We make automation equipment and sell it through dealers, who build it into cells for small metalworking firms. Their customers grind, polish and load machines by hand. The work is heavy, dusty and hard to staff. They need a floor-mounted, six-axis industrial robot arm that carries a casting or a gripper from a machine to a polishing wheel and holds it there.

The arm works two shifts in grinding dust and coolant mist. It must hold its position when power is lost. Dealers' fitters should be able to replace any motor on site with hand tools. The controller stands in a separate cabinet, which is another project. Existing cells fix the floor bolts, the tool face and the reach.

This is a middle-priced product: cost matters, but a dealer will pay for an arm that stays accurate. We have machining, grinding, sheet-metal, welding, painting and assembly shops. Local suppliers offer castings, forgings, extrusions, mouldings, printed parts, heat treatment, gears and drives.

| Need | Target or limit |
|---|---|
| Volume | 300 a year |
| Payload | 20 kg, centred up to 100 mm beyond the tool face |
| Reach, base axis to wrist centre | 1,858 mm, to the nearest millimetre |
| Speed, first three axes | at least 90 deg/s |
| Speed, wrist axes | at least 200 deg/s |
| Swing about the base | at least ±135 deg |
| Wrist bend | at least ±100 deg |
| Repeatability | 0.1 mm |
| Mass of the arm | at most 260 kg |
| Motor supply from the cabinet | 220 V, three-phase |
| Tool face | ISO 9409-1-80-6-M8 |
| Floor fixing | four M20 anchors on a 286 mm square |
| Dust and splash | IP54 |

**Design reasoning**

**What the stretched arm asks**

The worst holding case is the arm level and fully stretched, with 20 kg centred 100 mm beyond the tool face. I split the reach first. The shoulder axis J2 stands 180 mm ahead of the base axis J1. The upper arm is 730 mm. The forearm is 935 mm, with its axis 155 mm above the elbow axis J3. That gives 180 + 730 + √(935² + 155²) = 1,858 mm to the wrist centre. The tool face is 147 mm further on.

For the links I estimate 28 kg for the upper arm with its gear ends, 28 kg for the elbow, 19 kg for the forearm and 5 kg for the wrist. About J2 that is 9.81 × (28×0.35 + 28×0.77 + 19×1.33 + 5×1.73 + 20×1.925), or about 1,018 N m. About J3 it is 9.81 × (28×0.04 + 19×0.6 + 5×1.0 + 20×1.195), or close to 406 N m. These two numbers choose the large drives, and they make every kilogram ahead of the elbow expensive.

**Where the motors go**

J1 could have its motor on the axis, inside the base. But a 3 kW motor with brake is 310 mm long and the base is 169 mm high, so the whole arm would rise, and the cables would lose their way up the middle, where they merely twist. I stand the motor 170 mm behind the axis. A 30-tooth pinion drives a 106-tooth centre gear of module 2.5, and that drives a hollow cycloidal reducer. Ten cables rise through a tube of 56 mm bore. The total ratio is 36.75 × 106/30 = 130.

At J2 I weigh an upper arm with two cheeks against one with a single cheek. The motor lies on the J2 axis, so a second cheek would need a bearing large enough to clear a motor flange about 173 mm across its corners. The cycloidal reducer's own bearings take the arm from one side, so I draw one cheek. J1's peak of 2,450 N m also tilts them, and their moment rating has yet to be checked against it. J3 is built the same way.

The last motor could sit behind the wrist and drive through belts and bevel gears. That adds backlash close to the tool. A 200 W motor, 98 mm long, fits inside the wrist body and costs J2 only 1.15 × 9.81 × 1.68 = 19 N m, so I put it there.

**Drives, axis by axis**

I take 0.8 for the efficiency of a cycloidal reducer and 0.7 for a strain wave gear. Where the gear's rating is lower than what the motor gives, the gear's rating counts.

- J1: 9.8 × 129.9 × 0.8 = 1,018 N m from the motor; the gear is rated 980. The stretched links and load have about 180 kg m², so 110 deg/s takes about 0.35 s, leaving out the motor's own rotor.
- J2: 9.8 × 145.61 × 0.8 = 1,142 N m against 1,018. A 1.5 kW motor would give 571, too little to keep lifting.
- J3: a 1.5 kW motor through 126:1 gives 494 N m, but the gear is rated 412 against 406. This is the tightest axis.
- J4, forearm roll: 400 W through a 28:44 belt and a 50:1 strain wave gear gives 70 N m. With the wrist bent square, the load asks 196 × 0.247 = 48 N m and the wrist a few more.
- J5, wrist bend: the same motor through 100:1; the gear is rated 67 N m against about 51. A 200 W motor would give 45.
- J6: 200 W through 80:1; the gear is rated 29 N m, which holds the load 148 mm off the axis.

Every motor has a spring-applied brake and an absolute encoder. A backup cell keeps the turn counts, and comes out on its own small cover in the connector panel.

**Castings where the shape is hollow**

At 300 a year a sand pattern pays and a die does not. Milling the upper arm from solid would start with a block of about 931 × 232 × 148 mm, or 86 kg.

The base and turntable are ductile iron, because J2 doesn't lift them. The five castings beyond J2 are A356 aluminium, treated to T6. J2 has about 120 N m in hand, which is some 10 kg at the middle of the forearm. Iron is 2.6 times as dense and would use that up in the tube and fork alone.

The upper arm is a closed box, 64 mm thick and 143 mm wide at the waist, with walls of about 11 mm. Its section modulus there is about 130 cm³, so J2's peak of 3,060 N m gives 24 MPa. The forearm tube grows from 116 to 136 mm in diameter, with a wall of about 7 mm and four ribs. J3's peak of 1,029 N m would give 17 MPa at the thin end even without the ribs. Fatigue at the hubs and ports isn't in these sums and must follow.

Most round pieces are turned: steel for the J1 plate, cable tube, J5 sleeve and tool flange, aluminium for the J4 shaft and J6 housing. Lids and motor plates are laser-cut. The two long side covers are milled from plate. Gaskets are cut from nitrile sheet.

**Seats that must agree**

On J2 and J3 the reducer's input gear sits on the motor shaft, so the motor seat and the reducer seat are bored in line. On J1 to J4 and J6 a dowel clocks each reducer's carrier or output, but it enters a radial slot. The round seat alone then centres the link, and the two don't fight.

The J4 strain wave gear has no output bearing. I add a crossed roller bearing, 120 × 150 × 16 mm, and clamp both rings. The outer ring stands 0.15 mm proud and may be 0.1 narrow; the inner stands 0.125 proud and may be 0.075 narrow. With ±0.025 on each seat, at least 0.025 mm of nip remains on both.

**Stops and cables**

On J1 the head of an M20 screw in the turning plate runs round to a polyurethane roller in the base. Head and roller together take up about 20 degrees on each side, so one pair stops the arm at ±160. J2 and J3 land on polyurethane buffers 1.5 degrees beyond their working ranges.

The cables twist in the J1 tube. Six end at the J1 and J2 motors. Three trunks loop outside J2 and J3, and run inside the upper arm between them. A junction box in the elbow splits the trunks. Four leads and an earth wire pass through the hollow J4. The two J6 leads lie in coils under the far side cover, so that J5 only winds them tighter or looser. Split entry frames close round the cables, so the harness is made and tested on a bench.

**Building and servicing**

The J1 reducer, plate and centre gear are joined on the bench, screwed into the turntable and lowered onto the base. The J1 motor, the J2 drive and the upper arm follow. The elbow is built with its J3 and J4 drives and hung on the arm, then the tube is bolted on. The wrist is built in its fork, with its leads plugged in, and screwed to the tube. The rest of the harness, the covers and the cycloidal reducers' grease come last, and setting pins zero the axes.

The J1 motor lifts out upward. The J2 and J3 motors draw out sideways with their input gears, once grease has been drained and the arm propped. The J4 motor comes out behind the rear cover and the J5 motor under the near side cover. The J6 motor comes out with the wrist's end. For these three the tool comes off and the wrist is propped first, as their brakes go too.

**Check against the brief**

- Volume: not shown. The processes suit 300 a year, but shop hours, suppliers' capacity and cost are not yet worked out.
- Payload: met by rating on five axes; to be tested on J3, which has under 2% in hand before cables and grease. The link masses are estimates, so I want the first elbow and forearm weighed. If J3 comes out short, it needs a larger reducer.
- Reach: met, 1,858 mm.
- Speed: met; the slowest large axis is J1 at 110 deg/s against 90 and the slowest wrist axis is J5 at 240 against 200. The fastest motor is J6's, at 62.5 × 80 = 5,000 rpm of 6,000 allowed; J2's turns at 140/6 × 145.61 = 3,398 of 4,500.
- Swing and bend: met, ±155 and ±115 deg against ±135 and ±100.
- Repeatability: to be tested.
- Mass: met by estimate, 230 kg against 260.
- Supply, tool face and floor fixing: met, with 220 V three-phase drives, six M8 on an 80 mm circle and four 22 mm holes on a 286 mm square. With the arm over a corner, J2's peak pulls 3,060 / (√2 × 0.286) = 7.6 kN on one anchor. The sideways force at J2, 465 mm up, and a hit on a stop come on top, and must be added before the anchors are judged.
- IP54: not met as drawn. The mounting plate closes the open underside of the base, so that joint needs watching. The model has no seal there or under the shoulder and elbow caps; each needs one, and then the arm must be tested.
- Holding without power: brakes on all six motors; to be tested under load.
- Two-shift life and motor changes with hand tools: to be tested.

Some weak spots are open. The J6 gear's bearing allows about 64 N m, which is the payload 130 mm beyond the tool face at 1.9 g; a longer tool must move more gently. At 100 mm it allows about 2.3 g, but J2's peak, leaving out the rotor, would give 1 + (3,060 − 1,018) / 143 × 1.925 / 9.81 = 3.8 g, so a limit on acceleration must be set in the controller. The buffers take the loaded, stretched arm at only about a third of full speed, so after a faster hit the arm must be inspected. That one can't stay, as an arm that breaks through its stop can hit someone, so I count safe stopping as missed: before release, the stops of J1 to J3 must be made to hold the loaded arm from full speed, which for the buffers means 3² = 9 times the energy. With the masses above taken as points, the stretched arm has about 180 kg m² about J1, 143 about J2 and 40 about J3. Leaving out the rotors, that brings ½ × 180 × 1.92² = 332 J to the J1 stop, ½ × 143 × 2.44² = 426 J to J2's and ½ × 40 × 2.34² = 110 J to J3's. The rotors add much to this, as each counts by the square of its ratio: J3's, taken as a solid cylinder of 2.4 kg and 70 mm diameter, adds ½ × 2.4 × 0.035² × 126² = 23 kg m², over half as much again. Still to be worked out are the full energy with rotors and gears, the stroke that takes it up while the motor and the arm's weight push on, the room for it beyond each working range, and the forces on the screws, lugs and castings behind it. J4 twists 0.5 m of cable by 180 degrees, exactly the 360 degrees a metre that I specify, so its life at that twist has to be proved. The reducers' lengths and bolt patterns must be agreed with the supplier before patterns are cut. The model has neither change yet: it still shows the present stops, and reducer lengths and bolt patterns that haven't been agreed.

design.py (build123d, millimetres) builds the pieces and their assembly, and ends with product, the parts list, where each made piece names the folder of its shop programs. Its other words: bodies: what moves as one, the first standing still; joins: how the copies of a body hold; joints: a tree, each at 0 in the pose drawn; couples: gears, screws, belts and cables; cables: drawn only; order: each copy with the way it comes from, and how far; show: about six seconds of the product at work; stands: false if it is held, hung or bolted down; mounted: what a wall, door or bench holds; carries: the load of its use; yearly: how many are made in a year; spec: the ratings, loads, sizes and flows of such a product; drives: what moves each axis; tools: tool points with their payload; unit: two parts of one bought reducer or screw; tolerances: datums, sizes and fits that matter, by piece. Part 1 of 4:

FILE: design.py
"""Six-axis floor-mounted robot arm, 20 kg payload, 1858 mm to the wrist centre."""

import functools
import math
from typing import NamedTuple

from build123d import *


# ---------------------------------------------------------------- axes and pose
J2_X, J2_Z = -180, 465  # the arm faces -x
UPPER_ARM, ELBOW_OFFSET, FOREARM, WRIST = 730, 155, 935, 147
LEAN = 30
J2_AT, J4_AT = (J2_X, J2_Z), (0, ELBOW_OFFSET)

# ---------------------------------------------------------------- shop sizes
DRAFT, EDGE, SLIP, TIGHT = 1, 0.5, 0.04, 0.02  # foundry draft; broken edges; what a spigot is under its seat; press fits
WIDE, LOOSE, FLOAT = 0.06, 0.2, 0.5  # what a link's seat is over a reducer's flange; play of a spigot that a bearing centres; end room of a sliding ring
PILOT = 0.02
GASKET, GASKET_FITTED = 1, 0.8
PITCH = {3: 0.5, 4: 0.7, 5: 0.8, 6: 1, 8: 1.25, 10: 1.5, 12: 1.75, 20: 2.5}
TAP_DRILL = {3: 2.5, 4: 3.3, 5: 4.2, 6: 5, 8: 6.8, 10: 8.5, 12: 10.2, 20: 17.5}
CLEARANCE = {3: 3.4, 4: 4.5, 5: 5.5, 6: 6.6, 8: 9, 10: 11, 12: 13.5, 20: 22}
COUNTERBORE = {3: 6, 4: 8, 5: 9.5, 6: 11}
CAP_HEAD = {3: (5.5, 2.5), 4: (7, 3), 5: (8.5, 4), 6: (10, 5), 8: (13, 6), 10: (16, 8), 12: (18, 10), 20: (30, 17)}  # ISO 4762: head, key
DOWEL_D, DOWEL_L, WRIST_DOWEL = 6, 16, (4, 10)  # ISO 2338; one clocks each bolted joint from the base to the tool flange
DOWEL_TRAVEL = 1  # a dowel that stands in a reducer's output enters a radial slot in the link, which its seat alone centres
ZERO_PIN, SMALL_ZERO_PIN, ZERO_DEPTH = 6, 4, 10  # at each axis's zero, a setting pin goes through a reamed hole in one link into the next
PLUG_M, PLUG_PITCH, PLUG_L, PORT_THREAD, PORT_CONE, GREASE_WAY = 10, 1, 8, 13, 16, 6  # grease ports take DIN 906 taper plugs
ENTRY, ENTRY_WINDOW, ENTRY_BOLTS, ENTRY_SEAT, ENTRY_PITCH = (104, 44, 17), (80, 30), [(-46, 0), (46, 0)], 12, 19  # split cable entry frames, over windows that plugs pass
ENTRY_WAYS = [(k - 1.5) * ENTRY_PITCH for k in range(4)]
TRUNK_D, EARTH_D, J6_LEAD_D = 12, 4, 6


def polar(radius, angle, centre=(0, 0)):
    return centre[0] + radius * math.cos(math.radians(angle)), centre[1] + radius * math.sin(math.radians(angle))


def circle(pcd, count, centre=(0, 0), start=0.5):
    """A bolt circle that starts half a pitch off its first axis."""
    return [polar(pcd / 2, (k + start) * 360 / count, centre) for k in range(count)]


def pairs(pcd, spread, first=0):
    """Four pairs of holes on a circle, each pair spread about its quarter's line."""
    return [polar(pcd / 2, first + 90 * k + side * spread) for k in range(4) for side in (-1, 1)]


def corners(a, b, centre=(0, 0)):
    return [(centre[0] + i * a / 2, centre[1] + j * b / 2) for i, j in ((1, 1), (-1, 1), (-1, -1), (1, -1))]


def shifted(points, centre):
    return [(a + centre[0], b + centre[1]) for a, b in points]


# ---------------------------------------------------------------- bought drives; the reducers' lengths and bolt patterns are to be checked against the supplier's drawings
BIG_FRAME, BIG_BODY, BIG_FLANGE, BIG_SPIGOT, BIG_PCD = 130, 124, 12, 110, 145
BIG_SHAFT, BIG_SHAFT_L, BIG_SHOULDER, BIG_KEY = 22, 50, 7, 6
BIG_MOTOR_L, ELBOW_MOTOR_L = 310, 220
BIG_BELL, BIG_CAP_D, BIG_TAIL, BIG_CAP_L, SOCKET_REACH = 104, 92, 78, 52, 100
BIG_LID, BIG_LID_H = (84, 40), 7  # the lid over the winding's ends
BIG_SOCKETS = ((120, 24), (66, 18), (26, 24))  # power, brake, encoder: from the rear end, diameter
SMALL_FRAME, SMALL_FLANGE, SMALL_SPIGOT, SMALL_PCD = 60, 7, 50, 70
SMALL_SHAFT, SMALL_SHAFT_L, SMALL_SHOULDER, SMALL_KEY = 14, 30, 4, 5
SMALL_MOTOR_L, J6_MOTOR_L, SMALL_CAP_L, OUTLET_BACK, OUTLET_SPREAD = 118, 98, 32, 22, 8


class Cycloid(NamedTuple):
    """A cycloidal reducer. Depths run back from the carrier's face."""

    flange_d: float
    pilot_d: float
    carrier_d: float
    bore: float
    length: float
    flange: tuple
    seal_depth: float
    case_bolts: list
    case_m: int
    carrier_bolts: list
    carrier_m: int
    dowel: list
    face_seal_d: float


J1_GEAR = Cycloid(250, 199, 176, 91, 68, (25, 47), 17, circle(233, 14, start=0), 10, circle(138, 9), 12, [(69, 0)], 105)  # size 120C
J2_GEAR = Cycloid(221, 186, 160, 41, 80, (25, 49), 62, circle(204, 16), 10, circle(132, 12), 10, [(44, 0)], 60)  # size 125N
J3_GEAR = Cycloid(159, 136, 118, 41, 65, (23, 43), 53, circle(148, 16), 6, circle(90, 8), 10, [(-45, 0)], 50)  # size 42N

# ---------------------------------------------------------------- hard stops
J1_RANGE, J2_RANGE, J3_RANGE = 155, (-140, 65), (-75, 110)  # J2 counts from upright
OVERRUN = 1.5  # J2 and J3 touch their buffers this far beyond their ranges
J2_PAD, J3_DOWN_PAD, J3_UP_PAD = (50, 25, 10), (40, 16, 8), (32, 16, 8)  # polyurethane buffers: diameter, height, stud
J2_LANDING, J3_LANDING, LANDING_Y = 90, 67, 134  # where the arm's front flank lands on a buffer, from the joint's axis
STOP_M, STOP_R, STOP_ANGLE = 20, 115, 90  # on J1 the head of a screw in the plate runs round the base, and meets a roller from either side
ROLLER_D, ROLLER_H, ROLLER_CORE, ROLLER_SEAT, ROLLER_AT = 50, 22, 30, 144, polar(118, STOP_ANGLE)

# ---------------------------------------------------------------- base
BASE_D, BASE_TOP_D, BASE_H, BASE_PARTING, BASE_WALL = 348, 275, 169, 8, 12
FOOT_H, FOOT_REACH, FOOT_TIP, FOOT_ROOT, FOOT_ROOT_R = 22, 221, 68, 104, 150
ANCHOR_SQUARE, ANCHOR_D, JACK_D, JACK_SPREAD = 286, 22, 12, 27
BOX_END, BOX_STEP, BOX_W, BOX_NECK_W, BOX_TOP, BOX_WALL = 243, 190, 212, 178, 142, 10
BASE_DECK = 128  # underside of the deck
TRACK_D, TRACK_FLOOR = (194, 266), 146  # the head of the J1 stop screw runs in this channel, which drains through the roller's window
J1_ZERO_R, J1_ZERO_ANGLE, ZERO_RIB_W = 160, 67.5, 20
J1_INLET_ANGLE, J1_INLET_Z, J1_INLET_R, GREASE_RECESS = 120, 137, 44, (98, 2)  # the lowest point of the J1 gearbox
J1_FACE = 165  # the carrier's seat
TUBE_D, TUBE_BORE, TUBE_FLANGE_D, TUBE_FLANGE_T, TUBE_TOP, TUBE_SEAL = 65, 56, 96, 8, 284, 26
TUBE_BOLTS = circle(82, 4, start=0)
PANEL_W, PANEL_H, PANEL_T, PANEL_Z = 204, 128, 4, 75
PANEL_X = BOX_END + GASKET_FITTED
PANEL_BOLTS = [(side * 96, z) for side in (-1, 1) for z in (-52, 0, 52)]
PLUG_Y, PLUG_BOLTS, PLUG_WINDOW, PLUG_DEPTH = (0, 58), corners(32, 103), (36, 82), 40  # size 16B bulkhead housings
BOARD_W, BOARD_H, BOARD_T, BOARD_Y, STANDOFF_D, STANDOFF_L = 44, 96, 1.6, -58, 4.2, 12
CELL_COVER, CELL_COVER_T, CELL_WINDOW, CELL_BOLTS = (62, 122), 3, (48, 100), corners(44, 110)  # the battery board comes out on its own cover
BOARD_BOLTS, BOARD_HOLE, BOARD_PLUG = corners(34, 86), 3.2, [(-1.25, 36), (1.25, 36)]  # the plug is a JST XH
CELL_HOLDER_AT, HOLDER_PEGS, PEG_D = (-8, 24), [(6, -2.75), (-6, -49.25)], 2.6  # AA holder, from its plus pad
EARTH_AT, EARTH_STACK, EARTH_DEPTH, EARTH_BOSS_D = polar(64, -40), (1, 0.7), 13.5, 16  # an M6 screw on a terminal and a toothed washer
# each cable in the tube: its place and diameter, and the height of its slack loop in the base
LANES = [((13, -8), 10, 32), ((0, 2), 6, 63), ((7, -19), 7, 42), ((-13, -8), 10, 100), ((0, -7), 6, 70), ((-7, -19), 7, 78),
         ((-15, 8), TRUNK_D, 88), ((0, 16), TRUNK_D, 53), ((15, 8), TRUNK_D, 20), ((21, -1), EARTH_D, 10)]

# ---------------------------------------------------------------- turntable
RIM_D, RIM_Z, RIM_TOP = 348, 179, 200
DRUM_D, DRUM_BORE, DRUM_TOP, DECK_TOP, DECK_UNDER = 296, 280, 277, 284, 264
DECK_BOSS_D, DECK_BOSS_TOP, CLAMP_D, CLAMP_BORE, CLAMP_T, CLAMP_BOLTS = (98, 88), 302, 84, 52, 3, circle(72, 4)
INSERT_D, INSERT_H, INSERT_FITTED = 60, 16, 14  # a rubber insert over the tube, squeezed onto the cables by the clamp ring
LUG_X, LUG_Y, LUG_W, LUG_TOP, LUG_HOLE_Z = 113, 146, 38, 207, 195
J1_MOTOR_X, PAD_W, PAD_Z, PAD_TOP, PINION_BOSS_D, PINION_ROOM_D, PINION_FLOOR = 170, 134, 264, 287, 116, 92, 214
FILLER_Z, FILLER_D, FILLER_Y = 237, 24, -156
DRUM_DRAIN_Z, DECK_VENT = 209, (-10, 112)
RING_D, RING_BORE, RING_Y, J2_MOTOR_Y, RING_WALL_Y = 250, 226, (-70, 101), -26, -8
STRUT_W, STRUT_T, STRUT_R, STRUT_ANGLE, STRUT_L = 130, 29, 126, 233, 158  # the strut leaves the ring at this radius and angle, and runs down to the drum
CREST_L, CREST_W = 72, 30  # a flat-topped pad behind the top of the ring
WEB_Y, WEB_FOOT = (50, 74), 110
J2_PORTS, J2_PORT_Y = (110, 222), 4
WEB_ENTRY, WEB_EARTHS, WEB_BOSS_Y = (0, 345), [(-22, 303), (62, 303)], 77
J2_FACE, J2_RELIEF = 107, (222, 22)  # the ring is cored out to this diameter, up to this y
PLATE_D, PLATE_TOP, PLATE_HUB_D, PLATE_UNDER, PLATE_SEAL_D = 336, 190, 262, 169, 292
RIM_BOLTS, RIM_DOWEL = circle(320, 16), [(0, 160)]
MODULE, PINION_TEETH, GEAR_TEETH, BACKLASH = 2.5, 30, 106, 0.04
GEAR_Z, GEAR_W, GEAR_WEB, GEAR_RIM_D, GEAR_BORE = 240, 20, (4, 12), 236, 88
GEAR_BOLTS = circle(112, 8)
PINION_W, PINION_L, PINION_HUB_D, WASHER_D, WASHER_T = 26, 44, 40, 32, 4
DECK_BEARING, DECK_SEAL = (80, 100, 10), (65, 85, 10)  # 6816 and a lip seal

# ---------------------------------------------------------------- upper arm
ARM_R, ARM_FLANK_R, ARM_Y, ARM_ROUND, ARM_WALL = (116, 87), 2300, (106, 170), 12, 11
HUB_Z, HUB_BOSS_D, HUB_FACE = (0, UPPER_ARM), (204, 160), (104, 87)
HUB_OPENING, HUB_FLOOR, CAP_D, CAP_Y, CAP_T = (160, 116), (126, 109), (192, 144), 178, 4
CAP_RELIEF_D, CAP_RELIEF_DEPTH = [d - 6 for d in CAP_D], CAP_Y - ARM_Y[1]  # the core rises under each cap boss, for an even wall
CAP_BOLTS = (circle(177, 6), circle(131, 6))
HUB_INSIDE, DRAIN_Y, DRAIN_R, DRAIN_RIB_W = (128, 117), (117, 99.5), 14, 24  # each hub's grease drain runs out sideways, between two screws
ARM_EARTH, HUB_WASHER = (30, -24), (20, 2)
HOLD_DOWN_D = 13  # two screw holes in each hub are wider, as they take the heads that hold the casting on the machine
STOP_LUGS = ((152, 30, 39), (UPPER_ARM - 123, 56, 30))  # along the arm, how far each reaches in, and its buttress ahead of the arm's middle
STOP_LUG_FACE, STOP_LUG_TIP, STOP_LUG_H, LUG_PIN_IN = 14, 18, 32, 12  # the rear face meets the buffer
LUG_BACKING = 72  # the wall is thickened over this length behind each lug
GATE_FLAT = 2 - ARM_R[0]  # a flat where the gate is milled off
J3_FACE = 90

# ---------------------------------------------------------------- elbow housing; x runs back along the forearm
CHEEK_R, CHEEK_Y, CHEEK_FRONT, CHEEK_BACK, J3_MOTOR_Y = 104, (-13, 82), (-128, 115), 86, -15
CHEEK_POCKET, CHEEK_POCKET_DEPTH = [(-108, 65), (-74, 65), (-74, 52), (-92, -10)], 12
BARREL_D, BARREL_X, BARREL_WALL, BARREL_WEB = 180, (-148, 112), 10, -80
HOOD_X, HOOD_TOP, HOOD_ROUND, HOOD_WALL = -78, 128, 14, 8
RAMP_X, RAMP_W = -136, 44  # a broad rib from the barrel up to the hood
HATCH, HATCH_X, TOP_COVER, TOP_COVER_T = (90, 124), -6, (126, 164), 2
TOP_BOLTS = corners(110, 152)
REAR_COVER_T = 4
REAR_BOLTS = [(side * 85, z) for side in (-1, 1) for z in (4, 66)] + [(side * 60, 123) for side in (-1, 1)] + [polar(85, a) for a in (-45, -90, -135)]
REAR_ENTRY, REAR_EARTH, EARTH_STUD_L = (0, -40), (-50, 20), 16
JUNCTION, JUNCTION_AT, JUNCTION_FLANGE, JUNCTION_BOLTS, SIDE_PAD_Y = (88, 44), (40, 20), (112, 66, 4), corners(102, 56), 93  # the junction box in the far wall
JUNCTION_IN, JUNCTION_OUT, SOCKET_GRID, TRUNK_PITCH = 58, 115, (16, 20), 28  # its sockets end at these y
J3_PORTS, J3_PORT_Y, ELBOW_EARTH_X, ELBOW_EARTH = (0, -70), 14, 102, (69, 70)
J4_FACE, J4_SEAT, J4_FLANGE, J4_PILOT, J4_OUTPUT_D = -128, -98, (142, 14), 116, 110  # size 32 hollow strain wave gear
J4_CASE_BOLTS, J4_OUT_BOLTS, J4_OUT_DOWEL, J4_PULLEY_BOLTS = circle(132, 12), circle(90, 8), [(-28, 0)], circle(54, 4)
J4_BEARING, J4_ABUTMENTS = (120, 150, 16), (127, 141)  # crossed roller bearing RB12016; its outer ring may be 0.1 narrower, its inner ring 0.075
NIP, INNER_NIP = 0.15, 0.125  # how far the outer ring stands out under the retainer, and the inner ring under the tube
J4_BEARING_X = BARREL_X[0] - NIP
NIP_BAND = 0.025  # plus or minus on the length of each ring's seat
RETAINER_D, RETAINER_T, RETAINER_PCD = 167, 5, 159
RETAINER_BOLTS, J4_ZERO = circle(RETAINER_PCD, 12), [polar(RETAINER_PCD / 2, 60)]
J4_INPUT_D, J4_PULLEY_X, J4_CENTRES = 45, -66, 84
POST_WEB_T, POST_WEB_SHORT = 13, 5  # a web joins each pair of the J4 motor's posts, and ends short of their faces
SLEEVE_D, SLEEVE_BORE, SLEEVE_L, SLEEVE_FLANGE, SLEEVE_BOLTS = 34, 29, 108, (54, 3), circle(45, 3)

# ---------------------------------------------------------------- belt drives, HTD 5M, 9 wide
BELT_PITCH, BELT_W, BELT_T, SMALL_TEETH, LARGE_TEETH = 5, 9, 1.7, 28, 44
PULLEY_W, PULLEY_FLANGE, PULLEY_HUB, GROOVE_R, GROOVE_DEPTH, GROOVE_TIP_R = 13, 1.5, (30, 17), 1.7, 2.1, 0.45
BELT_REACH = SMALL_SHOULDER + PULLEY_HUB[1] + PULLEY_W / 2  # from a motor's face to the middle of its belt
J4_BELT_X = J4_PULLEY_X + PULLEY_W / 2
J4_MOTOR_X = J4_BELT_X + BELT_REACH
MOTOR_PLATE, MOTOR_PLATE_T, SLOTS, SLOT_TRAVEL = (62, 104), 5, corners(36, 86), 6

# ---------------------------------------------------------------- forearm
TUBE_PLAY = 0.1  # what the tube's milled spigot is under its seat
COLLAR_D, COLLAR_X, COLLAR_BLEND = 176, (-184, -150), 8
SKIRT_BORE, SKIRT_FLOOR, ROOT_T, ROOT_BORE = 169, -159, 24, 60  # the collar covers the bearing's retainer; its screws stand inside the tube
TUBE_X, FLANGE_T = (-545, J4_BEARING_X), 12
TUBE_R, TUBE_WALL, RIB_R, RIB_T = (58, 68), 7, (66, 82), 11
ROOT_BOLTS, NOSE_BOLTS = circle(80, 8, start=0), pairs(144, 9, 45)
ROOT_DOWEL, NOSE_DOWEL = [(53, 0)], [(0, 64)]
SEAT_CUTTER_D, SEAT_OFFSET, SEAT_CUTTER_W = 50, 19, 4  # the screw seats behind the flanges are cut with a disc
TAIL, TAIL_ROUND, SPIGOT_D, SPIGOT_L, NOSE_BORE = (132, 144), 26, 110, 4, 98

# ---------------------------------------------------------------- wrist; x runs back from the wrist centre
FORK_R, FORK_Y, FORK_L, FORK_END, FORK_GAP, FORK_THROAT = 74, 84, 300, FOREARM + TUBE_X[0], 100, 105
FORK_POCKET_R, FORK_FLOOR, FORK_WALL, FORK_EARTH = 60, 60, 10, (338, 0)
TAIL_BORE, GROMMET_D, GROMMET_T, J5_ZERO_R = 86, 92, 14, 56  # a grommet in the tail grips the leads that twist with J4
ZERO_PLUG_L, ZERO_PLUG_HEAD = 6, (7, 1.5)  # a rubber plug shuts J5's zero hole, under the far cover
TAIL_ROOM, TAIL_FLANGE_T = (90, 120), 24  # the tail is cored out square, up to the flange that takes the tube's screws
COVER_R, COVER_H, COVER_WALL, COVER_ROUND, COVER_SEAT, NOTCH_W, COVER_BOLT_R = 71, 13, 2.5, 6, 3.5, 8, 66.5
COVER_BOLTS = [(x, side * COVER_BOLT_R) for side in (-1, 1) for x in (-115, 0, 115)] + [(side * (FORK_L / 2 + COVER_BOLT_R), 0) for side in (-1, 1)]
J5_FACE, J5_FLANGE, J5_PILOT, J5_OUTPUT_D = -44, (110, 20), 90, 80  # size 25 strain wave gear
J5_CASE_BOLTS, J5_OUT_BOLTS, J5_OUT_DOWEL, J5_SLEEVE_BOLTS = circle(100, 12), circle(64, 8), [(32, 0)], circle(94, 6)
J5_CENTRES, J5_BELT_Y, J5_WINDOW = 230, -FORK_FLOOR - BELT_REACH, (76, 66)
J5_BEARING, J5_BEARING_Y, J5_SLEEVE_PILOT, J5_SLEEVE_FLANGE, J5_SLEEVE_BORE = (60, 78, 10), 37, 82, (104, 6), 48  # 6812
GUIDE_Y, GUIDE_D, GUIDE_BORE, GUIDE_FLANGE, GUIDE_INSERT = (31, 57), 44, 36, (75, 4.5), (38, 10)  # a tube that turns with the wrist grips the J6 leads
COIL_Y, LEAD_CLAMP, LEAD_CLAMP_AT, LEAD_CLAMP_Z = (76, 85), (14, 24, 31), (94, -37), -48  # they lie in two coils under the far cover, and are clamped beyond them
HAND_R, HAND_Y, HAND_BOSS_D, HAND_BOSS_Y, HAND_WALL, HAND_SEAT = 66, 37, 96, 47, 9, -37
SNOUT_D, SNOUT_Z, CUFF_Z, NECK_D, NECK_Z = 96, -80, -104, 70, -131
CHIN_W, CHIN_Z = 100, -72  # the body runs out square toward the cuff
CUFF_BOLTS, CUFF_DOWEL = circle(87, 8), [(0, 43.5)]
J6_FACE, J6_SEAT, J6_FLANGE, J6_BODY_D, J6_OUTPUT_D = -119, -92, (79, 10), 63, 38  # size 17 strain wave gear
J6_CASE_BOLTS, J6_OUT_BOLTS, J6_OUT_DOWEL = pairs(71, 12), circle(27, 6), [(13.5, 0)]
J6_CASE_RING, J6_MOTOR_RING, J6_OUT_RING = (54, 1.5), (46, 2), (13, 1.5)  # O-rings at the joints of the J6 grease room
J6_MOTOR_Z, J6_SEAL = -68, (50, 62, 7)
J6_SEAT_FLOOR = J6_MOTOR_Z + SMALL_FLANGE + 7  # the snout is bored past the motor's flange and the heads of its screws
CHIN_ROOM_W, CHIN_FLOOR = 86, J6_MOTOR_Z + 6  # the chin is cored out to an even wall
TOOL_D, TOOL_T, TOOL_RECESS = 100, 14, (50, 6)  # ISO 9409-1-80-6-M8
TOOL_BOLTS, TOOL_PIN, TOOL_PIN_D = circle(80, 6), [(40, 0)], 8  # the pin hole is also J6's zero hole


# ================================================================ features that many pieces share
WAYS = {"+X": (1, 0, 0), "-X": (-1, 0, 0), "+Y": (0, 1, 0), "-Y": (0, -1, 0), "+Z": (0, 0, 1), "-Z": (0, 0, -1)}


def point(way, level, at=(0, 0)):
    """level is the coordinate along way's axis; at gives the other two in the order x, y, z."""
    xyz = list(at)
    xyz.insert("XYZ".index(way[1]), level)
    return Vector(*xyz)


def spot(way, level, at=(0, 0)):
    """A place on a face, with z out of the face."""
    return Plane(point(way, level, at), (0, 1, 0) if way[1] == "X" else (1, 0, 0), WAYS[way]).location


def spots(way, level, pattern):
    return [spot(way, level, at) for at in pattern]


def side_plane(y):
    return Plane.XZ.offset(-y)


def broken(profile, edge=EDGE):
    """A closed profile of (diameter, z), anticlockwise, with its outside corners chamfered. A third number is that corner's own chamfer."""
    out = []
    for k, (d, z, *own) in enumerate(profile):
        here = Vector(d / 2, z)
        before, after = (Vector(p[0] / 2, p[1]) - here for p in (profile[k - 1], profile[(k + 1) % len(profile)]))
        size = own[0] if own else edge
        if d and size and after.normalized().cross(before.normalized()).Z > 0.9:
            out += [(2 * p.X, p.Y) for p in (here + before.normalized() * size, here + after.normalized() * size)]
        else:
            out.append((d, z))
    return out


def outline(points, plane=Plane.XY, radius=0):
    with BuildSketch(plane) as sketch:
        Polygon(*points, align=None)
        if radius:
            fillet(sketch.vertices(), radius)
    return sketch.sketch


def section(profile, edge=EDGE):
    """The half section of a turned piece."""
    return outline([(d / 2, z) for d, z in broken(profile, edge)], Plane.XZ)


def oblong(size, plane, at=(0, 0), radius=0):
    return outline(corners(*size, at), plane, radius)


def disc(d, plane, at=(0, 0)):
    with BuildSketch(plane) as sketch:
        with Locations(at):
            Circle(d / 2)
    return sketch.sketch


def stadium(radius, length, plane, at=(0, 0)):
    with BuildSketch(plane) as sketch:
        with Locations(at):
            SlotCenterToCenter(length, 2 * radius)
    return sketch.sketch


def drawn(sketch, near, far):
    """A sketch on the parting plane y = 0, drawn with draft to y = near and y = far."""
    with BuildPart() as part:
        extrude(sketch, -near, dir=(0, -1, 0), taper=DRAFT)
        extrude(sketch, far, dir=(0, 1, 0), taper=DRAFT)
    return part.part


def blend(part, radius, *places):
    """Fillets the edge that lies nearest to each place."""
    fillet([min(part.edges(), key=lambda edge: (edge @ 0.5 - Vector(place)).length) for place in places], radius)


class Holes(NamedTuple):
    """A pattern of holes, drilled from the side way into the face at level."""

    way: str
    level: float
    at: list
    d: float
    depth: float
    kind: str = "drill"  # or "tap", "ream"
    through: bool = False
    sink: tuple = ()  # counterbore: diameter, depth
    fine: float = 0  # the pitch of a fine thread
    run: float = 0  # the tap drill runs on to this depth
    cone: float = 0  # diameter of a countersink
    frame: Location = Location()  # of a hole that stands at a slant

    @property
    def pitch(self):
        return self.fine or PITCH[self.d]

    @property
    def places(self):
        return [self.frame * place for place in spots(self.way, self.level, self.at)]


class Bore(NamedTuple):
    """A machined round seat, from the face at level down to floor."""

    way: str
    level: float
    floor: float
    d: float
    at: tuple = (0, 0)
    lead: float = EDGE
    island: float = 0  # diameter of a boss that stays in its middle


def tapped(way, level, at, m, depth, through=False):
    return Holes(way, level, at, m, depth, "tap", through)


def clear(way, level, at, m, depth, sink=0):
    return Holes(way, level, at, CLEARANCE[m], depth, "drill", True, (COUNTERBORE[m], sink) if sink else ())


def reamed(way, level, at, depth, d=DOWEL_D, through=False, tight=False):
    return Holes(way, level, at, d - TIGHT * tight, depth, "ream", through)


def plugged(way, level, at, depth):
    """A grease port through a wall."""
    return tapped(way, level, [at], PLUG_M, depth, True)._replace(fine=PLUG_PITCH)


ONE_HOLE = ("+Z", 0, [(0, 0)])


def radial(radius, angle, y, centre=(0, 0)):
    """A place on a round face whose axis lies along y."""
    return Plane(point("+Y", y, polar(radius, angle, centre)), (0, 1, 0), point("+Y", 0, polar(1, angle))).location


def port(place, run, cone=0):
    """A grease port at the mouth of a long passage."""
    return tapped(*ONE_HOLE, PLUG_M, PORT_THREAD)._replace(fine=PLUG_PITCH, run=run, cone=cone, frame=place)


def zero_hole(place):
    return reamed(*ONE_HOLE, ZERO_DEPTH, ZERO_PIN)._replace(frame=place)


def pilot_drill(holes):
    """Diameter and full-diameter depth of the drill that goes first."""
    if holes.kind == "tap":
        return holes.d - holes.fine if holes.fine else TAP_DRILL[holes.d], max(holes.run, holes.depth + 2.5 * holes.pitch)
    return (round(holes.d - 0.2, 1), holes.depth + 1) if holes.kind == "ream" else (holes.d, holes.depth)


def sink_holes(d, depth):
    Cylinder(d / 2, depth, align=(Align.CENTER, Align.CENTER, Align.MAX), mode=Mode.SUBTRACT)


def drill(*patterns):
    for holes in patterns:
        with Locations(*holes.places):
            sink_holes(holes.d, holes.depth)
            if holes.kind != "drill" and not holes.through:
                sink_holes(*pilot_drill(holes))
            if holes.sink:
                sink_holes(*holes.sink)
            if holes.cone:
                Cone(0, holes.cone / 2, holes.cone / 2, align=(Align.CENTER, Align.CENTER, Align.MAX), mode=Mode.SUBTRACT)


def bore(*seats):
    for seat in seats:
        depth, place = abs(seat.level - seat.floor), spot(seat.way, seat.level, seat.at)
        mouth = [(seat.d, -seat.lead), (seat.d + 2 * seat.lead, 0)] if seat.lead else [(seat.d, 0)]
        revolve(place * section([(seat.island, -depth), (seat.d, -depth), *mouth, (seat.island, 0)], 0), Axis(place), mode=Mode.SUBTRACT)


def dowel_slot(way, level, at, d=DOWEL_D, length=DOWEL_L):
    """It takes half of a dowel that stands on the x axis of its joint."""
    return Bore(way, level, level - sum(WAYS[way]) * (length / 2 + 0.5), d + SLIP, at[0])


def slot_outline(slot, wider=0):
    """It looks into the piece."""
    return stadium(slot.d / 2 + wider, DOWEL_TRAVEL, -Plane(spot(slot.way, slot.level, slot.at)))


def cut_slots(*slots):
    for slot in slots:
        extrude(slot_outline(slot), abs(slot.level - slot.floor), mode=Mode.SUBTRACT)
        extrude(slot_outline(slot, slot.lead), 2 * slot.lead, taper=45, mode=Mode.SUBTRACT)


def gland_size(cord):
    """Width and depth of the groove for an O-ring of that cord."""
    return 1.4 * cord, 0.8 * cord


def ring_groove(d, z, cord):
    """An O-ring groove in an outside diameter, about z."""
    width, depth = gland_size(cord)
    revolve(section([(d - 2 * depth, z - width / 2), (d + 2, z - width / 2), (d + 2, z + width / 2), (d - 2 * depth, z + width / 2)], 0), Axis.Z, mode=Mode.SUBTRACT)


def face_groove(ring_bore, z, cord, up=True):
    """An O-ring groove in a face that looks up, or down."""
    width, depth = gland_size(cord)
    mean, low = ring_bore + cord, z - depth * up
    revolve(section([(mean - width, low), (mean + width, low), (mean + width, low + depth), (mean - width, low + depth)], 0), Axis.Z, mode=Mode.SUBTRACT)


def key_top(shaft, key):
    """DIN 6885: how far the key stands from the axis."""
    return shaft / 2 + key * 0.4


def keyway(shaft, key, z0, z1):
    top = key_top(shaft, key) + 0.3
    extrude(oblong((top, key), Plane.XY.offset(z0), (top / 2, 0)), z1 - z0, mode=Mode.SUBTRACT)


def shaft_key(shaft, key, z0, z1):
    """DIN 6885 A, with round ends."""
    with BuildSketch(Plane.YZ.offset(key_top(shaft, key))) as sketch:
        with Locations((0, (z0 + z1) / 2)):
            SlotOverall(z1 - z0, key - SLIP, rotation=90)
    extrude(sketch.sketch, -key)


def gear_outline(teeth):
    """Involute teeth, 20 degrees; a tooth stands on +x."""
    pitch_r, pressure = MODULE * teeth / 2, math.radians(20)
    base_r, tip_r, root_r = pitch_r * math.cos(pressure), pitch_r + MODULE, pitch_r - 1.25 * MODULE
    involute = lambda a: math.tan(a) - a
    half = lambda r: math.degrees((math.pi * MODULE / 2 - BACKLASH) / (2 * pitch_r) + involute(pressure) - involute(math.acos(min(base_r / r, 1))))
    foot_r = root_r + 0.3 * MODULE
    radii = [foot_r + (tip_r - foot_r) * k / 4 for k in range(5)]
    heel = half(foot_r) + math.degrees(0.3 * MODULE / root_r)
    with BuildSketch() as sketch:
        with BuildLine():
            for k in range(teeth):
                mid, step = 360 * k / teeth, 360 / teeth
                for side in (-1, 1):
                    flank = Spline(*[polar(r, mid + side * half(r)) for r in radii])
                    TangentArc(flank @ 0, polar(root_r, mid + side * heel), tangent=-(flank % 0))
                ThreePointArc(polar(tip_r, mid - half(tip_r)), polar(tip_r, mid), polar(tip_r, mid + half(tip_r)))
                ThreePointArc(polar(root_r, mid + heel), polar(root_r, mid + step / 2), polar(root_r, mid + step - heel))
        make_face()
    return sketch.sketch


def pulley_d(teeth):
    """Outside diameter of an HTD 5M pulley."""
    return round(teeth * BELT_PITCH / math.pi - 1.14, 1)


def pulley_outline(teeth):
    """HTD 5M: round grooves that flare into rounded tips."""
    r = pulley_d(teeth) / 2
    groove_r, tip_r = r - GROOVE_DEPTH + GROOVE_R, r - GROOVE_TIP_R
    half = math.degrees(math.acos((groove_r**2 + tip_r**2 - (GROOVE_R + GROOVE_TIP_R) ** 2) / (2 * groove_r * tip_r)))
    with BuildSketch() as sketch:
        with BuildLine():
            for k in range(teeth):
                mid, step = 360 * k / teeth, 360 / teeth
                centre = Vector(polar(groove_r, mid))
                flanks = [centre + (Vector(polar(tip_r, mid + side * half)) - centre).normalized() * GROOVE_R for side in (-1, 1)]
                ThreePointArc(flanks[0], polar(r - GROOVE_DEPTH, mid), flanks[1])
                for side, flank in zip((-1, 1), flanks):
                    TangentArc(polar(r, mid + side * half), flank, tangent=polar(1, mid + side * (half - 90)))
                ThreePointArc(polar(r, mid + half), polar(r, mid + step / 2), polar(r, mid + step - half))
        make_face()
    return sketch.sketch


# ================================================================ the stops of J2 and J3
FLANK_Z = ((ARM_FLANK_R + ARM_R[0]) ** 2 - (ARM_FLANK_R + ARM_R[1]) ** 2 + UPPER_ARM**2) / (2 * UPPER_ARM)
FLANK_CENTRE = Vector(math.sqrt((ARM_FLANK_R + ARM_R[0]) ** 2 - FLANK_Z**2), FLANK_Z)  # of the upper arm's hollow flank
BUFFER_STUD, ANVIL_RIM = 16, 2


class Stop(NamedTuple):
    """A buffer on a cast anvil: the middle of its seat, and the way the arm pushes on it."""

    at: tuple
    y: float
    push: float
    pad: tuple

    @property
    def seat(self):
        """It has the anvil's draft."""
        return Plane(point("+Y", self.y, self.at), z_dir=point("+Y", math.tan(math.radians(DRAFT)), polar(-1, self.push))).location

    @property
    def stud(self):
        return tapped(*ONE_HOLE, self.pad[2], BUFFER_STUD + 3)._replace(frame=self.seat)


def stop(axis, arm_angle, side, along, across, y, pad, tilt=0):
    """The arm stands at arm_angle and turns toward side; its face lies along and across from the joint's axis."""
    push = arm_angle + side * (90 - tilt)
    return Stop(polar(pad[1], push, polar(across, arm_angle + side * 90, polar(along, arm_angle, axis))), y, push, pad)


def flank_stop(axis, arm_angle, side, along, to_waist, pad):
    tilt = math.asin((to_waist - along) / ARM_FLANK_R)
    return stop(axis, arm_angle, side, along, FLANK_CENTRE.X - ARM_FLANK_R * math.cos(tilt), LANDING_Y, pad, math.degrees(tilt))


def anvil_outline(stop, root, depth, lean=0):
    """At y = root; its sides run back from the seat at lean to the push."""
    middle = polar((root - stop.y) * math.tan(math.radians(DRAFT)), stop.push, stop.at)
    face = [polar(stop.pad[0] / 2 + ANVIL_RIM, stop.push + side * 90, middle) for side in (1, -1)]
    return face + [polar(depth, stop.push + lean, corner) for corner in face[::-1]]


def anvil(stop, root, depth, lean=0):
    extrude(outline(anvil_outline(stop, root, depth, lean), side_plane(root), 3), stop.y + stop.pad[0] / 2 + ANVIL_RIM - root, dir=(0, 1, 0), taper=DRAFT)


J2_FORWARD = flank_stop(J2_AT, 90 - J2_RANGE[0] + OVERRUN, 1, J2_LANDING, FLANK_Z, J2_PAD)
J2_BACK = stop(J2_AT, 90 - J2_RANGE[1] - OVERRUN, -1, STOP_LUGS[0][0] + 2, STOP_LUG_FACE, WEB_Y[0] + J2_PAD[0] / 2, J2_PAD)
J3_DOWN = flank_stop((0, 0), 270 + J3_RANGE[0] - OVERRUN, -1, J3_LANDING, UPPER_ARM - FLANK_Z, J3_DOWN_PAD)
J3_UP = stop((0, 0), 270 + J3_RANGE[1] + OVERRUN, 1, UPPER_ARM - STOP_LUGS[1][0], STOP_LUG_FACE, CHEEK_Y[1] + 2, J3_UP_PAD)


# ================================================================ base
ANCHORS = corners(ANCHOR_SQUARE, ANCHOR_SQUARE)
JACKS = [polar(JACK_SPREAD, 45 + 90 * k + side * 90, at) for k, at in enumerate(ANCHORS) for side in (-1, 1)]
J1_ZERO = [polar(J1_ZERO_R, J1_ZERO_ANGLE)]
INLET_MOUTH = BASE_D / 2 - (BASE_D - BASE_TOP_D) / 2 * (J1_INLET_Z - BASE_PARTING) / (BASE_H - BASE_PARTING)
BASE_BORES = {
    "carrier seat": Bore("+Z", BASE_H, J1_FACE, J1_GEAR.carrier_d + WIDE),
    "grease recess": Bore("+Z", J1_FACE, J1_FACE - GREASE_RECESS[1], GREASE_RECESS[0], lead=0),
    "tube seat": Bore("-Z", BASE_DECK, J1_FACE, TUBE_D, lead=1),
    "screw seat": Bore("-Z", BASE_DECK - 3, BASE_DECK, 184, lead=0),
    "roller screw seat": Bore("-Z", BASE_DECK - 12, BASE_DECK, CAP_HEAD[STOP_M][0] + 3, ROLLER_AT, 0),
}
BASE_SLOT = dowel_slot("+Z", J1_FACE, J1_GEAR.dowel)
BASE_HOLES = {
    "anchor holes": Holes("-Z", 0, ANCHORS, ANCHOR_D, FOOT_H, through=True),
    "pin and jack holes": Holes("-Z", 0, JACKS, JACK_D, FOOT_H, through=True),
    "carrier screws": clear("+Z", J1_FACE, J1_GEAR.carrier_bolts, 12, J1_FACE - BASE_DECK),
    "roller screw": clear("+Z", ROLLER_SEAT, [ROLLER_AT], STOP_M, ROLLER_SEAT - BASE_DECK),
    "zero hole": reamed("+Z", BASE_H, J1_ZERO, ZERO_DEPTH, ZERO_PIN),
    "grease way": Holes("+Z", J1_FACE, [polar(J1_INLET_R, J1_INLET_ANGLE)], GREASE_WAY, J1_FACE - J1_INLET_Z),
    "J1 grease inlet": port(Rot(0, 0, J1_INLET_ANGLE) * spot("+X", INLET_MOUTH + 1, (0, J1_INLET_Z)), INLET_MOUTH + 1 - J1_INLET_R + GREASE_WAY),
    "tube screws": tapped("-Z", BASE_DECK, TUBE_BOLTS, 6, 14),
    "earth screw": tapped("-Z", BASE_DECK, [EARTH_AT], 6, EARTH_DEPTH),
    "panel screws": tapped("+X", BOX_END, shifted(PANEL_BOLTS, (0, PANEL_Z)), 5, 11),
}


@functools.cache
def base_body():
    parting = Plane.XY.offset(BASE_PARTING)
    foot = [(FOOT_ROOT_R, -FOOT_ROOT / 2), (FOOT_REACH, -FOOT_TIP / 2), (FOOT_REACH, FOOT_TIP / 2), (FOOT_ROOT_R, FOOT_ROOT / 2)]
    half = [(BASE_TOP_D / 4, BOX_NECK_W / 2), (BOX_STEP, BOX_NECK_W / 2), (BOX_STEP, BOX_W / 2), (BOX_END + 20, BOX_W / 2)]
    with BuildPart() as part:
        revolve(section([(0, 0), (BASE_D - 1, 0), (BASE_D, BASE_PARTING), (BASE_TOP_D, BASE_H), (0, BASE_H)], 0), Axis.Z)
        extrude(outline([(x, -y) for x, y in half] + half[::-1], parting, 7), BOX_TOP - BASE_PARTING, taper=DRAFT)
        fillet(part.edges().filter_by_position(Axis.Z, BOX_TOP - 0.1, BOX_TOP + 0.1).filter_by(lambda e: Vector(e.center().X, e.center().Y).length > BASE_TOP_D / 2 + 12), 4)
        split(bisect_by=Plane.YZ.offset(BOX_END), keep=Keep.BOTTOM)
        for k in range(4):
            plan = outline(foot, parting.rotated((0, 0, 45 + 90 * k)), 5)
            extrude(plan, FOOT_H - BASE_PARTING, taper=2 * DRAFT)
            extrude(plan, BASE_PARTING, dir=(0, 0, -1), taper=2 * DRAFT)
        blend(part, 5, *[(BASE_TOP_D / 2, side * BOX_NECK_W / 2, (BOX_TOP + FOOT_H) / 2) for side in (-1, 1)], *[(*polar(BASE_D / 2, 45 + 90 * k), FOOT_H) for k in range(4)])
        extrude(stadium(ZERO_RIB_W / 2 + 3, ZERO_RIB_W * 2, parting.rotated((0, 0, J1_ZERO_ANGLE)), (J1_ZERO_R - ZERO_RIB_W, 0)), BASE_H - BASE_PARTING, taper=DRAFT)
        inner, outer = TRACK_D
        with BuildSketch(Plane.XZ) as track:
            Polygon((inner / 2, TRACK_FLOOR), (outer / 2, TRACK_FLOOR), (outer / 2 + 0.5, BASE_H), (inner / 2 - 0.5, BASE_H), align=None)
            fillet(track.vertices().group_by(Axis.Y)[0], 2)
        revolve(axis=Axis.Z, mode=Mode.SUBTRACT)
    return part.part


@functools.cache
def base_room():
    roof = BASE_DECK - 2
    top_d = BASE_D - 2 * BASE_WALL - (BASE_D - BASE_TOP_D) * roof / BASE_H
    height, middle = BOX_TOP - BASE_PARTING - 2 * BOX_WALL, (0, (BOX_TOP + BASE_PARTING) / 2)
    with BuildPart() as part:
        revolve(section([(0, 0), (BASE_D - 2 * BASE_WALL, 0), (top_d, roof), (0, roof)], 0), Axis.Z)
        fillet(part.edges().group_by(Axis.Z)[-1], 8)
        extrude(oblong((BOX_NECK_W - 2 * BASE_WALL, height), Plane.YZ.offset(BOX_END), middle, 8), BOX_STEP / 2 - BOX_END)
        extrude(oblong((BOX_W - 36, height), Plane.YZ.offset(BOX_END), middle, 8), BOX_STEP + BASE_WALL - BOX_END)
    return part.part


def roller_window():
    """The roller slides out through it, and is seen in it."""
    return stadium(ROLLER_D / 2 + 1, ROLLER_D / 2, Plane.XY.offset(ROLLER_SEAT).rotated((0, 0, STOP_ANGLE)), (math.hypot(*ROLLER_AT) + ROLLER_D / 4, 0))


def make_base():
    with BuildPart() as part:
        add(base_body())
        add(base_room(), mode=Mode.SUBTRACT)
        extrude(roller_window(), BASE_H - ROLLER_SEAT, mode=Mode.SUBTRACT)
        bore(*BASE_BORES.values())
        drill(*BASE_HOLES.values())
        cut_slots(BASE_SLOT)
    return part.part


# ================================================================ turntable
J1_MOTOR_AT = (J1_MOTOR_X, 0)
J2_SEAT = J2_FACE - J2_GEAR.flange[1]
J2_PILOT_END = J2_FACE - J2_GEAR.length - 1
SEAL_Z = DECK_UNDER + DECK_BEARING[2] + FLOAT + 1
TURNTABLE_BORES = {
    "plate seat": Bore("-Z", RIM_Z, PLATE_TOP, PLATE_D),
    "deck bearing seat": Bore("-Z", DECK_UNDER, SEAL_Z - 1, DECK_BEARING[1]),
    "bearing relief": Bore("-Z", SEAL_Z - 1, SEAL_Z, 94, lead=0),
    "seal seat": Bore("-Z", SEAL_Z, SEAL_Z + DECK_SEAL[2], DECK_SEAL[1]),
    "cable passage": Bore("+Z", DECK_BOSS_TOP - INSERT_FITTED, SEAL_Z + DECK_SEAL[2], CLAMP_BORE),
    "insert seat": Bore("+Z", DECK_BOSS_TOP, DECK_BOSS_TOP - INSERT_FITTED, INSERT_D, lead=1),
    "J1 motor seat": Bore("+Z", PAD_TOP, PAD_TOP - 12, BIG_SPIGOT, J1_MOTOR_AT, 1),
    "J2 flange room": Bore("+Y", RING_Y[1], J2_SEAT, RING_BORE, J2_AT),
    "J2 case seat": Bore("+Y", J2_SEAT, J2_PILOT_END, J2_GEAR.pilot_d, J2_AT, 1),
    **{f"earth boss {k}": Bore("+Y", WEB_BOSS_Y + 2, WEB_BOSS_Y, EARTH_BOSS_D + 6, at, 0) for k, at in enumerate(WEB_EARTHS, 1)},
    "J2 motor face": Bore("-Y", J2_MOTOR_Y - 3, J2_MOTOR_Y, 186, J2_AT, 0),
    "J2 motor seat": Bore("-Y", J2_MOTOR_Y, RING_WALL_Y, BIG_SPIGOT, J2_AT, 1),
}
DRUM_PORT_L, PORT_RUN = 1 - FILLER_Y - DRUM_BORE / 2, 46

TURNTABLE_HOLES = {
    "rim screws": tapped("-Z", PLATE_TOP, RIM_BOLTS, 6, 13),
    "rim dowel": reamed("-Z", PLATE_TOP, RIM_DOWEL, RIM_TOP + 2 - PLATE_TOP, through=True),
    "J1 zero hole": reamed("-Z", PLATE_TOP, J1_ZERO, RIM_TOP + 2 - PLATE_TOP, ZERO_PIN, True),
    "J1 motor screws": tapped("+Z", PAD_TOP, circle(BIG_PCD, 4, J1_MOTOR_AT), 8, 15.5),
    "clamp screws": tapped("+Z", DECK_BOSS_TOP, CLAMP_BOLTS, 5, 11),
    "J2 case screws": tapped("+Y", J2_SEAT, shifted(J2_GEAR.case_bolts, J2_AT), 10, 20),
    "earth screws": tapped("+Y", WEB_BOSS_Y, WEB_EARTHS, 6, EARTH_DEPTH),
    "entry screws": tapped("+Y", WEB_Y[1], shifted(ENTRY_BOLTS, WEB_ENTRY), 5, 11),
    "far lifting holes": tapped("+Y", LUG_Y, [(side * LUG_X, LUG_HOLE_Z) for side in (-1, 1)], 10, 18),
    "near lifting holes": tapped("-Y", -LUG_Y, [(side * LUG_X, LUG_HOLE_Z) for side in (-1, 1)], 10, 18),
    "J2 motor screws": tapped("-Y", J2_MOTOR_Y, circle(BIG_PCD, 4, J2_AT), 8, 15.5),
    # J1 is filled from the port in the base until grease, seen through the deck's vent, just wets the top of the centre gear's web; the air above it takes its expansion
    "J1 side port": plugged("-Y", FILLER_Y, (0, FILLER_Z), DRUM_PORT_L),
    "J1 drum drain": plugged("+Y", -FILLER_Y, (0, DRUM_DRAIN_Z), DRUM_PORT_L),
    "J1 vent": plugged("+Z", DRUM_TOP + 3, DECK_VENT, DRUM_TOP + 3 - DECK_UNDER),
    **{f"J2 port {k}": port(radial(RING_D / 2, angle, J2_PORT_Y, J2_AT), PORT_RUN, PORT_CONE) for k, angle in enumerate(J2_PORTS, 1)},
    "J2 zero hole": zero_hole(radial(RING_D / 2, 90, STOP_LUGS[0][1] + LUG_PIN_IN, J2_AT)),
    "forward buffer": J2_FORWARD.stud,
    "rear buffer": J2_BACK.stud,
}
ANVIL_DEPTH = 56


def web_outline():
    """The web behind the cables: from the strut along the deck, and up to the rear stop's anvil."""
    _, inner, _, outer = anvil_outline(J2_BACK, WEB_Y[0], ANVIL_DEPTH - 6)
    return [polar(RING_D / 2 - STRUT_T / 2, STRUT_ANGLE, J2_AT), (-WEB_FOOT, DRUM_TOP - 6), (WEB_FOOT, DRUM_TOP - 6), polar(6, J2_BACK.push - 90, outer), polar(12, J2_BACK.push - 60, inner)]


@functools.cache
def turntable_body():
    heel, crest = polar(STRUT_R, STRUT_ANGLE, J2_AT), J2_Z + RING_D / 2 - 1
    toe = polar(STRUT_L + 14, STRUT_ANGLE + 90, heel)
    strut = [heel, toe, polar(STRUT_T, STRUT_ANGLE + 180, toe), polar(STRUT_T, STRUT_ANGLE + 180, heel)]
    w, cut = PAD_W / 2, 9
    pad = [(w, 0), (w - 1, w - cut), (w - cut, w), (cut - w, w), (1 - w, w - cut), (-w, 0)]
    pad = shifted(pad + [(x, -y) for x, y in pad[-2:0:-1]], J1_MOTOR_AT)
    with BuildPart() as motor_pad:
        extrude(outline(pad, Plane.XY.offset(PAD_Z)), PAD_TOP - PAD_Z)
        add(drawn(oblong((2 * PAD_W, 60), Plane.XZ, (J1_MOTOR_X, PAD_Z + 30)), -PAD_W, PAD_W), mode=Mode.INTERSECT)
    with BuildPart() as pinion_boss:
        with BuildSketch(Plane.XY.offset(RIM_TOP - 3)) as plan:
            add(stadium(PINION_BOSS_D / 2, 60, Plane.XY, (J1_MOTOR_X - 30, 0)))
            Circle(DRUM_D / 2 - 0.5)
            fillet(plan.vertices().filter_by(lambda v: 0 < v.X < DRUM_D / 2), 10)
        extrude(amount=PAD_Z + 8 - RIM_TOP)
        add(drawn(oblong((2 * PAD_W, 120), Plane.XZ, (J1_MOTOR_X, RIM_TOP + 58)), -PAD_W, PAD_W), mode=Mode.INTERSECT)
    with BuildPart() as part:
        with BuildSketch(Plane.XZ) as drum:
            Polygon((0, RIM_Z), (RIM_D / 2, RIM_Z), (RIM_D / 2, RIM_TOP - 0.5), (DRUM_D / 2, RIM_TOP + 1.5), (DRUM_D / 2, DRUM_TOP), (DECK_BOSS_D[0] / 2, DECK_TOP),
                    (DECK_BOSS_D[1] / 2, DECK_BOSS_TOP), (0, DECK_BOSS_TOP), align=None)
            fillet(drum.vertices().filter_by(lambda v: abs(v.X - DRUM_D / 2) < 0.1), 4)
        revolve(axis=Axis.Z)
        add(pinion_boss.part)
        add(motor_pad.part)
        for side in (-1, 1):
            add(drawn(oblong((LUG_W, 2 * (LUG_TOP - RIM_Z)), Plane.XZ, (side * LUG_X, RIM_Z)), -LUG_Y, LUG_Y))
        split(bisect_by=Plane.XY.offset(RIM_Z))
        for side, z in ((-1, FILLER_Z), (1, DRUM_DRAIN_Z)):
            extrude(disc(FILLER_D, side_plane(side * (DRUM_D / 2 - 12)), (0, z)), 12 - DRUM_D / 2 - FILLER_Y, dir=(0, side, 0), taper=3 * DRAFT)
        add(drawn(disc(RING_D, Plane.XZ, J2_AT), *RING_Y))
        add(drawn(outline(strut, Plane.XZ), -STRUT_W / 2, STRUT_W / 2))
        extrude(outline(web_outline(), side_plane(WEB_Y[1])), WEB_Y[1] - WEB_Y[0])
        blend(part, 4, *[(J2_X, side * WEB_Y[0] / 2, J2_Z - RING_D / 2) for side in (-1, 1)])
        blend(part, 3, (0, WEB_Y[1], DECK_TOP))
        add(drawn(outline([(J2_X, crest), (J2_X + CREST_L, crest - CREST_L / 2), (J2_X + CREST_L, crest)], Plane.XZ), -CREST_W / 2, CREST_W / 2))
        anvil(J2_BACK, WEB_Y[0], ANVIL_DEPTH)
        anvil(J2_FORWARD, WEB_Y[0] + 10, ANVIL_DEPTH + 6, STRUT_ANGLE + 90 - J2_FORWARD.push)
        extrude(oblong(ENTRY_WINDOW, side_plane(WEB_Y[1]), WEB_ENTRY, 5), WEB_Y[1] - WEB_Y[0], mode=Mode.SUBTRACT)
        for at in WEB_EARTHS:
            extrude(disc(EARTH_BOSS_D + 1, side_plane(WEB_Y[1]), at), WEB_BOSS_Y + 2 - WEB_Y[1], dir=(0, 1, 0), taper=5 * DRAFT)
        extrude(disc(RING_BORE + 1, side_plane(RING_Y[0]), J2_AT), J2_MOTOR_Y - 2 - RING_Y[0], dir=(0, 1, 0), taper=2 * DRAFT, mode=Mode.SUBTRACT)
        fillet(part.edges().filter_by(GeomType.CIRCLE).filter_by_position(Axis.Y, RING_Y[0] - 0.1, RING_Y[0] + 0.1), 3)
    return part.part


@functools.cache
def turntable_room():
    with BuildPart() as gears:
        extrude(disc(DRUM_BORE, Plane.XY.offset(RIM_Z)), DECK_UNDER - RIM_Z)
        fillet(gears.edges().group_by(Axis.Z)[-1], 3)
        extrude(stadium(PINION_ROOM_D / 2, 60, Plane.XY.offset(PINION_FLOOR), (J1_MOTOR_X - 30, 0)), DECK_UNDER - PINION_FLOOR)
        extrude(disc(PINION_ROOM_D - 2, Plane.XY.offset(DECK_UNDER), J1_MOTOR_AT), PAD_TOP - DECK_UNDER)
    with BuildPart() as shoulder:
        extrude(disc(J2_RELIEF[0], side_plane(J2_RELIEF[1]), J2_AT), J2_RELIEF[1] - RING_WALL_Y)
        fillet(shoulder.edges().filter_by(GeomType.CIRCLE), 8)
        extrude(disc(J2_GEAR.pilot_d - 8, side_plane(J2_SEAT), J2_AT), J2_SEAT - RING_WALL_Y)
        with Locations(*spots("+Y", RING_WALL_Y, circle(BIG_PCD, 4, J2_AT))):
            Cylinder(12, 14, mode=Mode.SUBTRACT)  # bosses under the motor's screws
    return gears.part, shoulder.part


def make_turntable():
    with BuildPart() as part:
        add(turntable_body())
        add(turntable_room(), mode=Mode.SUBTRACT)
        bore(*TURNTABLE_BORES.values())
        drill(*TURNTABLE_HOLES.values())
    return part.part


# ================================================================ upper arm
ARM_PARTING = sum(ARM_Y) / 2
HUB_GEARS, HUB_SEAT = (J2_GEAR, J3_GEAR), (J2_FACE, J3_FACE)
ARM_BORES, ARM_HOLES, ARM_SLOTS = {}, {}, {}
DRAINS = ((270, -GATE_FLAT), (0, HUB_BOSS_D[1] / 2))  # the way each drain leaves its hub, and the radius of its mouth
for n, joint in enumerate(("J2", "J3")):
    hub, (angle, mouth), (lug_z, lug_tip, _) = (0, HUB_Z[n]), DRAINS[n], STOP_LUGS[n]
    ARM_BORES[f"{joint} carrier seat"] = Bore("-Y", HUB_FACE[n], HUB_SEAT[n], HUB_GEARS[n].carrier_d + WIDE, hub)
    ARM_BORES[f"{joint} opening"] = Bore("+Y", CAP_Y, HUB_INSIDE[n], HUB_OPENING[n], hub)
    ARM_BORES[f"{joint} screw seat"] = Bore("+Y", HUB_INSIDE[n], HUB_FLOOR[n], HUB_OPENING[n], hub, 0)
    ARM_HOLES[f"{joint} grease way"] = Holes("-Y", HUB_SEAT[n], [polar(DRAIN_R, angle, hub)], GREASE_WAY, DRAIN_Y[n] - HUB_SEAT[n])
    ARM_HOLES[f"{joint} drain"] = port(radial(mouth, angle, DRAIN_Y[n], hub), mouth - DRAIN_R + GREASE_WAY)
    ARM_HOLES[f"{joint} zero hole"] = reamed("+Z", lug_z + STOP_LUG_H / 2, [(0, lug_tip + LUG_PIN_IN)], STOP_LUG_H, ZERO_PIN, True)
    screws = clear("-Y", HUB_SEAT[n], shifted(HUB_GEARS[n].carrier_bolts, hub), 10, HUB_FLOOR[n] - HUB_SEAT[n])
    opposite = screws.at[::len(screws.at) // 2]
    ARM_HOLES[f"{joint} carrier screws"] = screws._replace(at=[at for at in screws.at if at not in opposite])
    ARM_HOLES[f"{joint} hold-down holes"] = screws._replace(at=opposite, d=HOLD_DOWN_D)
    ARM_SLOTS[f"{joint} dowel slot"] = dowel_slot("-Y", HUB_SEAT[n], shifted(HUB_GEARS[n].dowel, hub))
    ARM_HOLES[f"{joint} cap screws"] = tapped("+Y", CAP_Y, shifted(CAP_BOLTS[n], hub), 5, CAP_Y - ARM_Y[1] + ARM_WALL + 1, True)
ARM_HOLES["earth screw"] = tapped("+Y", HUB_FLOOR[0], [ARM_EARTH], 6, EARTH_DEPTH)


def arm_outline(y, inset=0):
    """Two hubs, joined by hollow flanks that touch both."""
    a, b = (Vector(0, h) + (FLANK_CENTRE - Vector(0, h)).normalized() * (r - inset) for h, r in zip(HUB_Z, ARM_R))
    waist = FLANK_CENTRE - Vector(ARM_FLANK_R + inset, 0)
    flip = lambda p: Vector(-p.X, p.Y)
    with BuildSketch(side_plane(y)) as sketch:
        with BuildLine():
            ThreePointArc(flip(a), (0, inset - ARM_R[0]), a)
            ThreePointArc(a, waist, b)
            ThreePointArc(b, (0, UPPER_ARM + ARM_R[1] - inset), flip(b))
            ThreePointArc(flip(b), flip(waist), flip(a))
        make_face()
    return sketch.sketch


@functools.cache
def upper_arm_body():
    with BuildPart() as part:
        extrude(arm_outline(ARM_PARTING), ARM_PARTING - ARM_Y[0], taper=2 * DRAFT)
        extrude(arm_outline(ARM_PARTING), ARM_Y[1] - ARM_PARTING, dir=(0, 1, 0), taper=2 * DRAFT)
        fillet(part.edges().group_by(Axis.Y)[0] + part.edges().group_by(Axis.Y)[-1], ARM_ROUND)
        for z, boss_d, face, cap_d in zip(HUB_Z, HUB_BOSS_D, HUB_FACE, CAP_D):
            extrude(disc(boss_d, side_plane(ARM_Y[0] + 6), (0, z)), ARM_Y[0] + 6 - face, taper=3 * DRAFT)
            extrude(disc(cap_d + 2, side_plane(ARM_Y[1] - 2), (0, z)), CAP_Y - ARM_Y[1] + 2, dir=(0, 1, 0), taper=5 * DRAFT)
        for z, tip, buttress in STOP_LUGS:
            sections = (ARM_Y[0], buttress, 0), (tip, STOP_LUG_TIP, (ARM_Y[0] - tip) * math.tan(math.radians(1.2 * DRAFT)))
            loft([oblong((STOP_LUG_FACE + front - less, STOP_LUG_H - 2 * less), side_plane(y), ((STOP_LUG_FACE - front - less) / 2, z), 4) for y, front, less in sections], ruled=True)
            lug = part.edges(Select.LAST).filter_by(lambda e: abs(e.center().Z - z) < STOP_LUG_H and abs(e.center().X) < buttress + 1).group_by(Axis.Y)
            fillet(lug[-1], 5)
            chamfer(lug[0], 2)
    return part.part
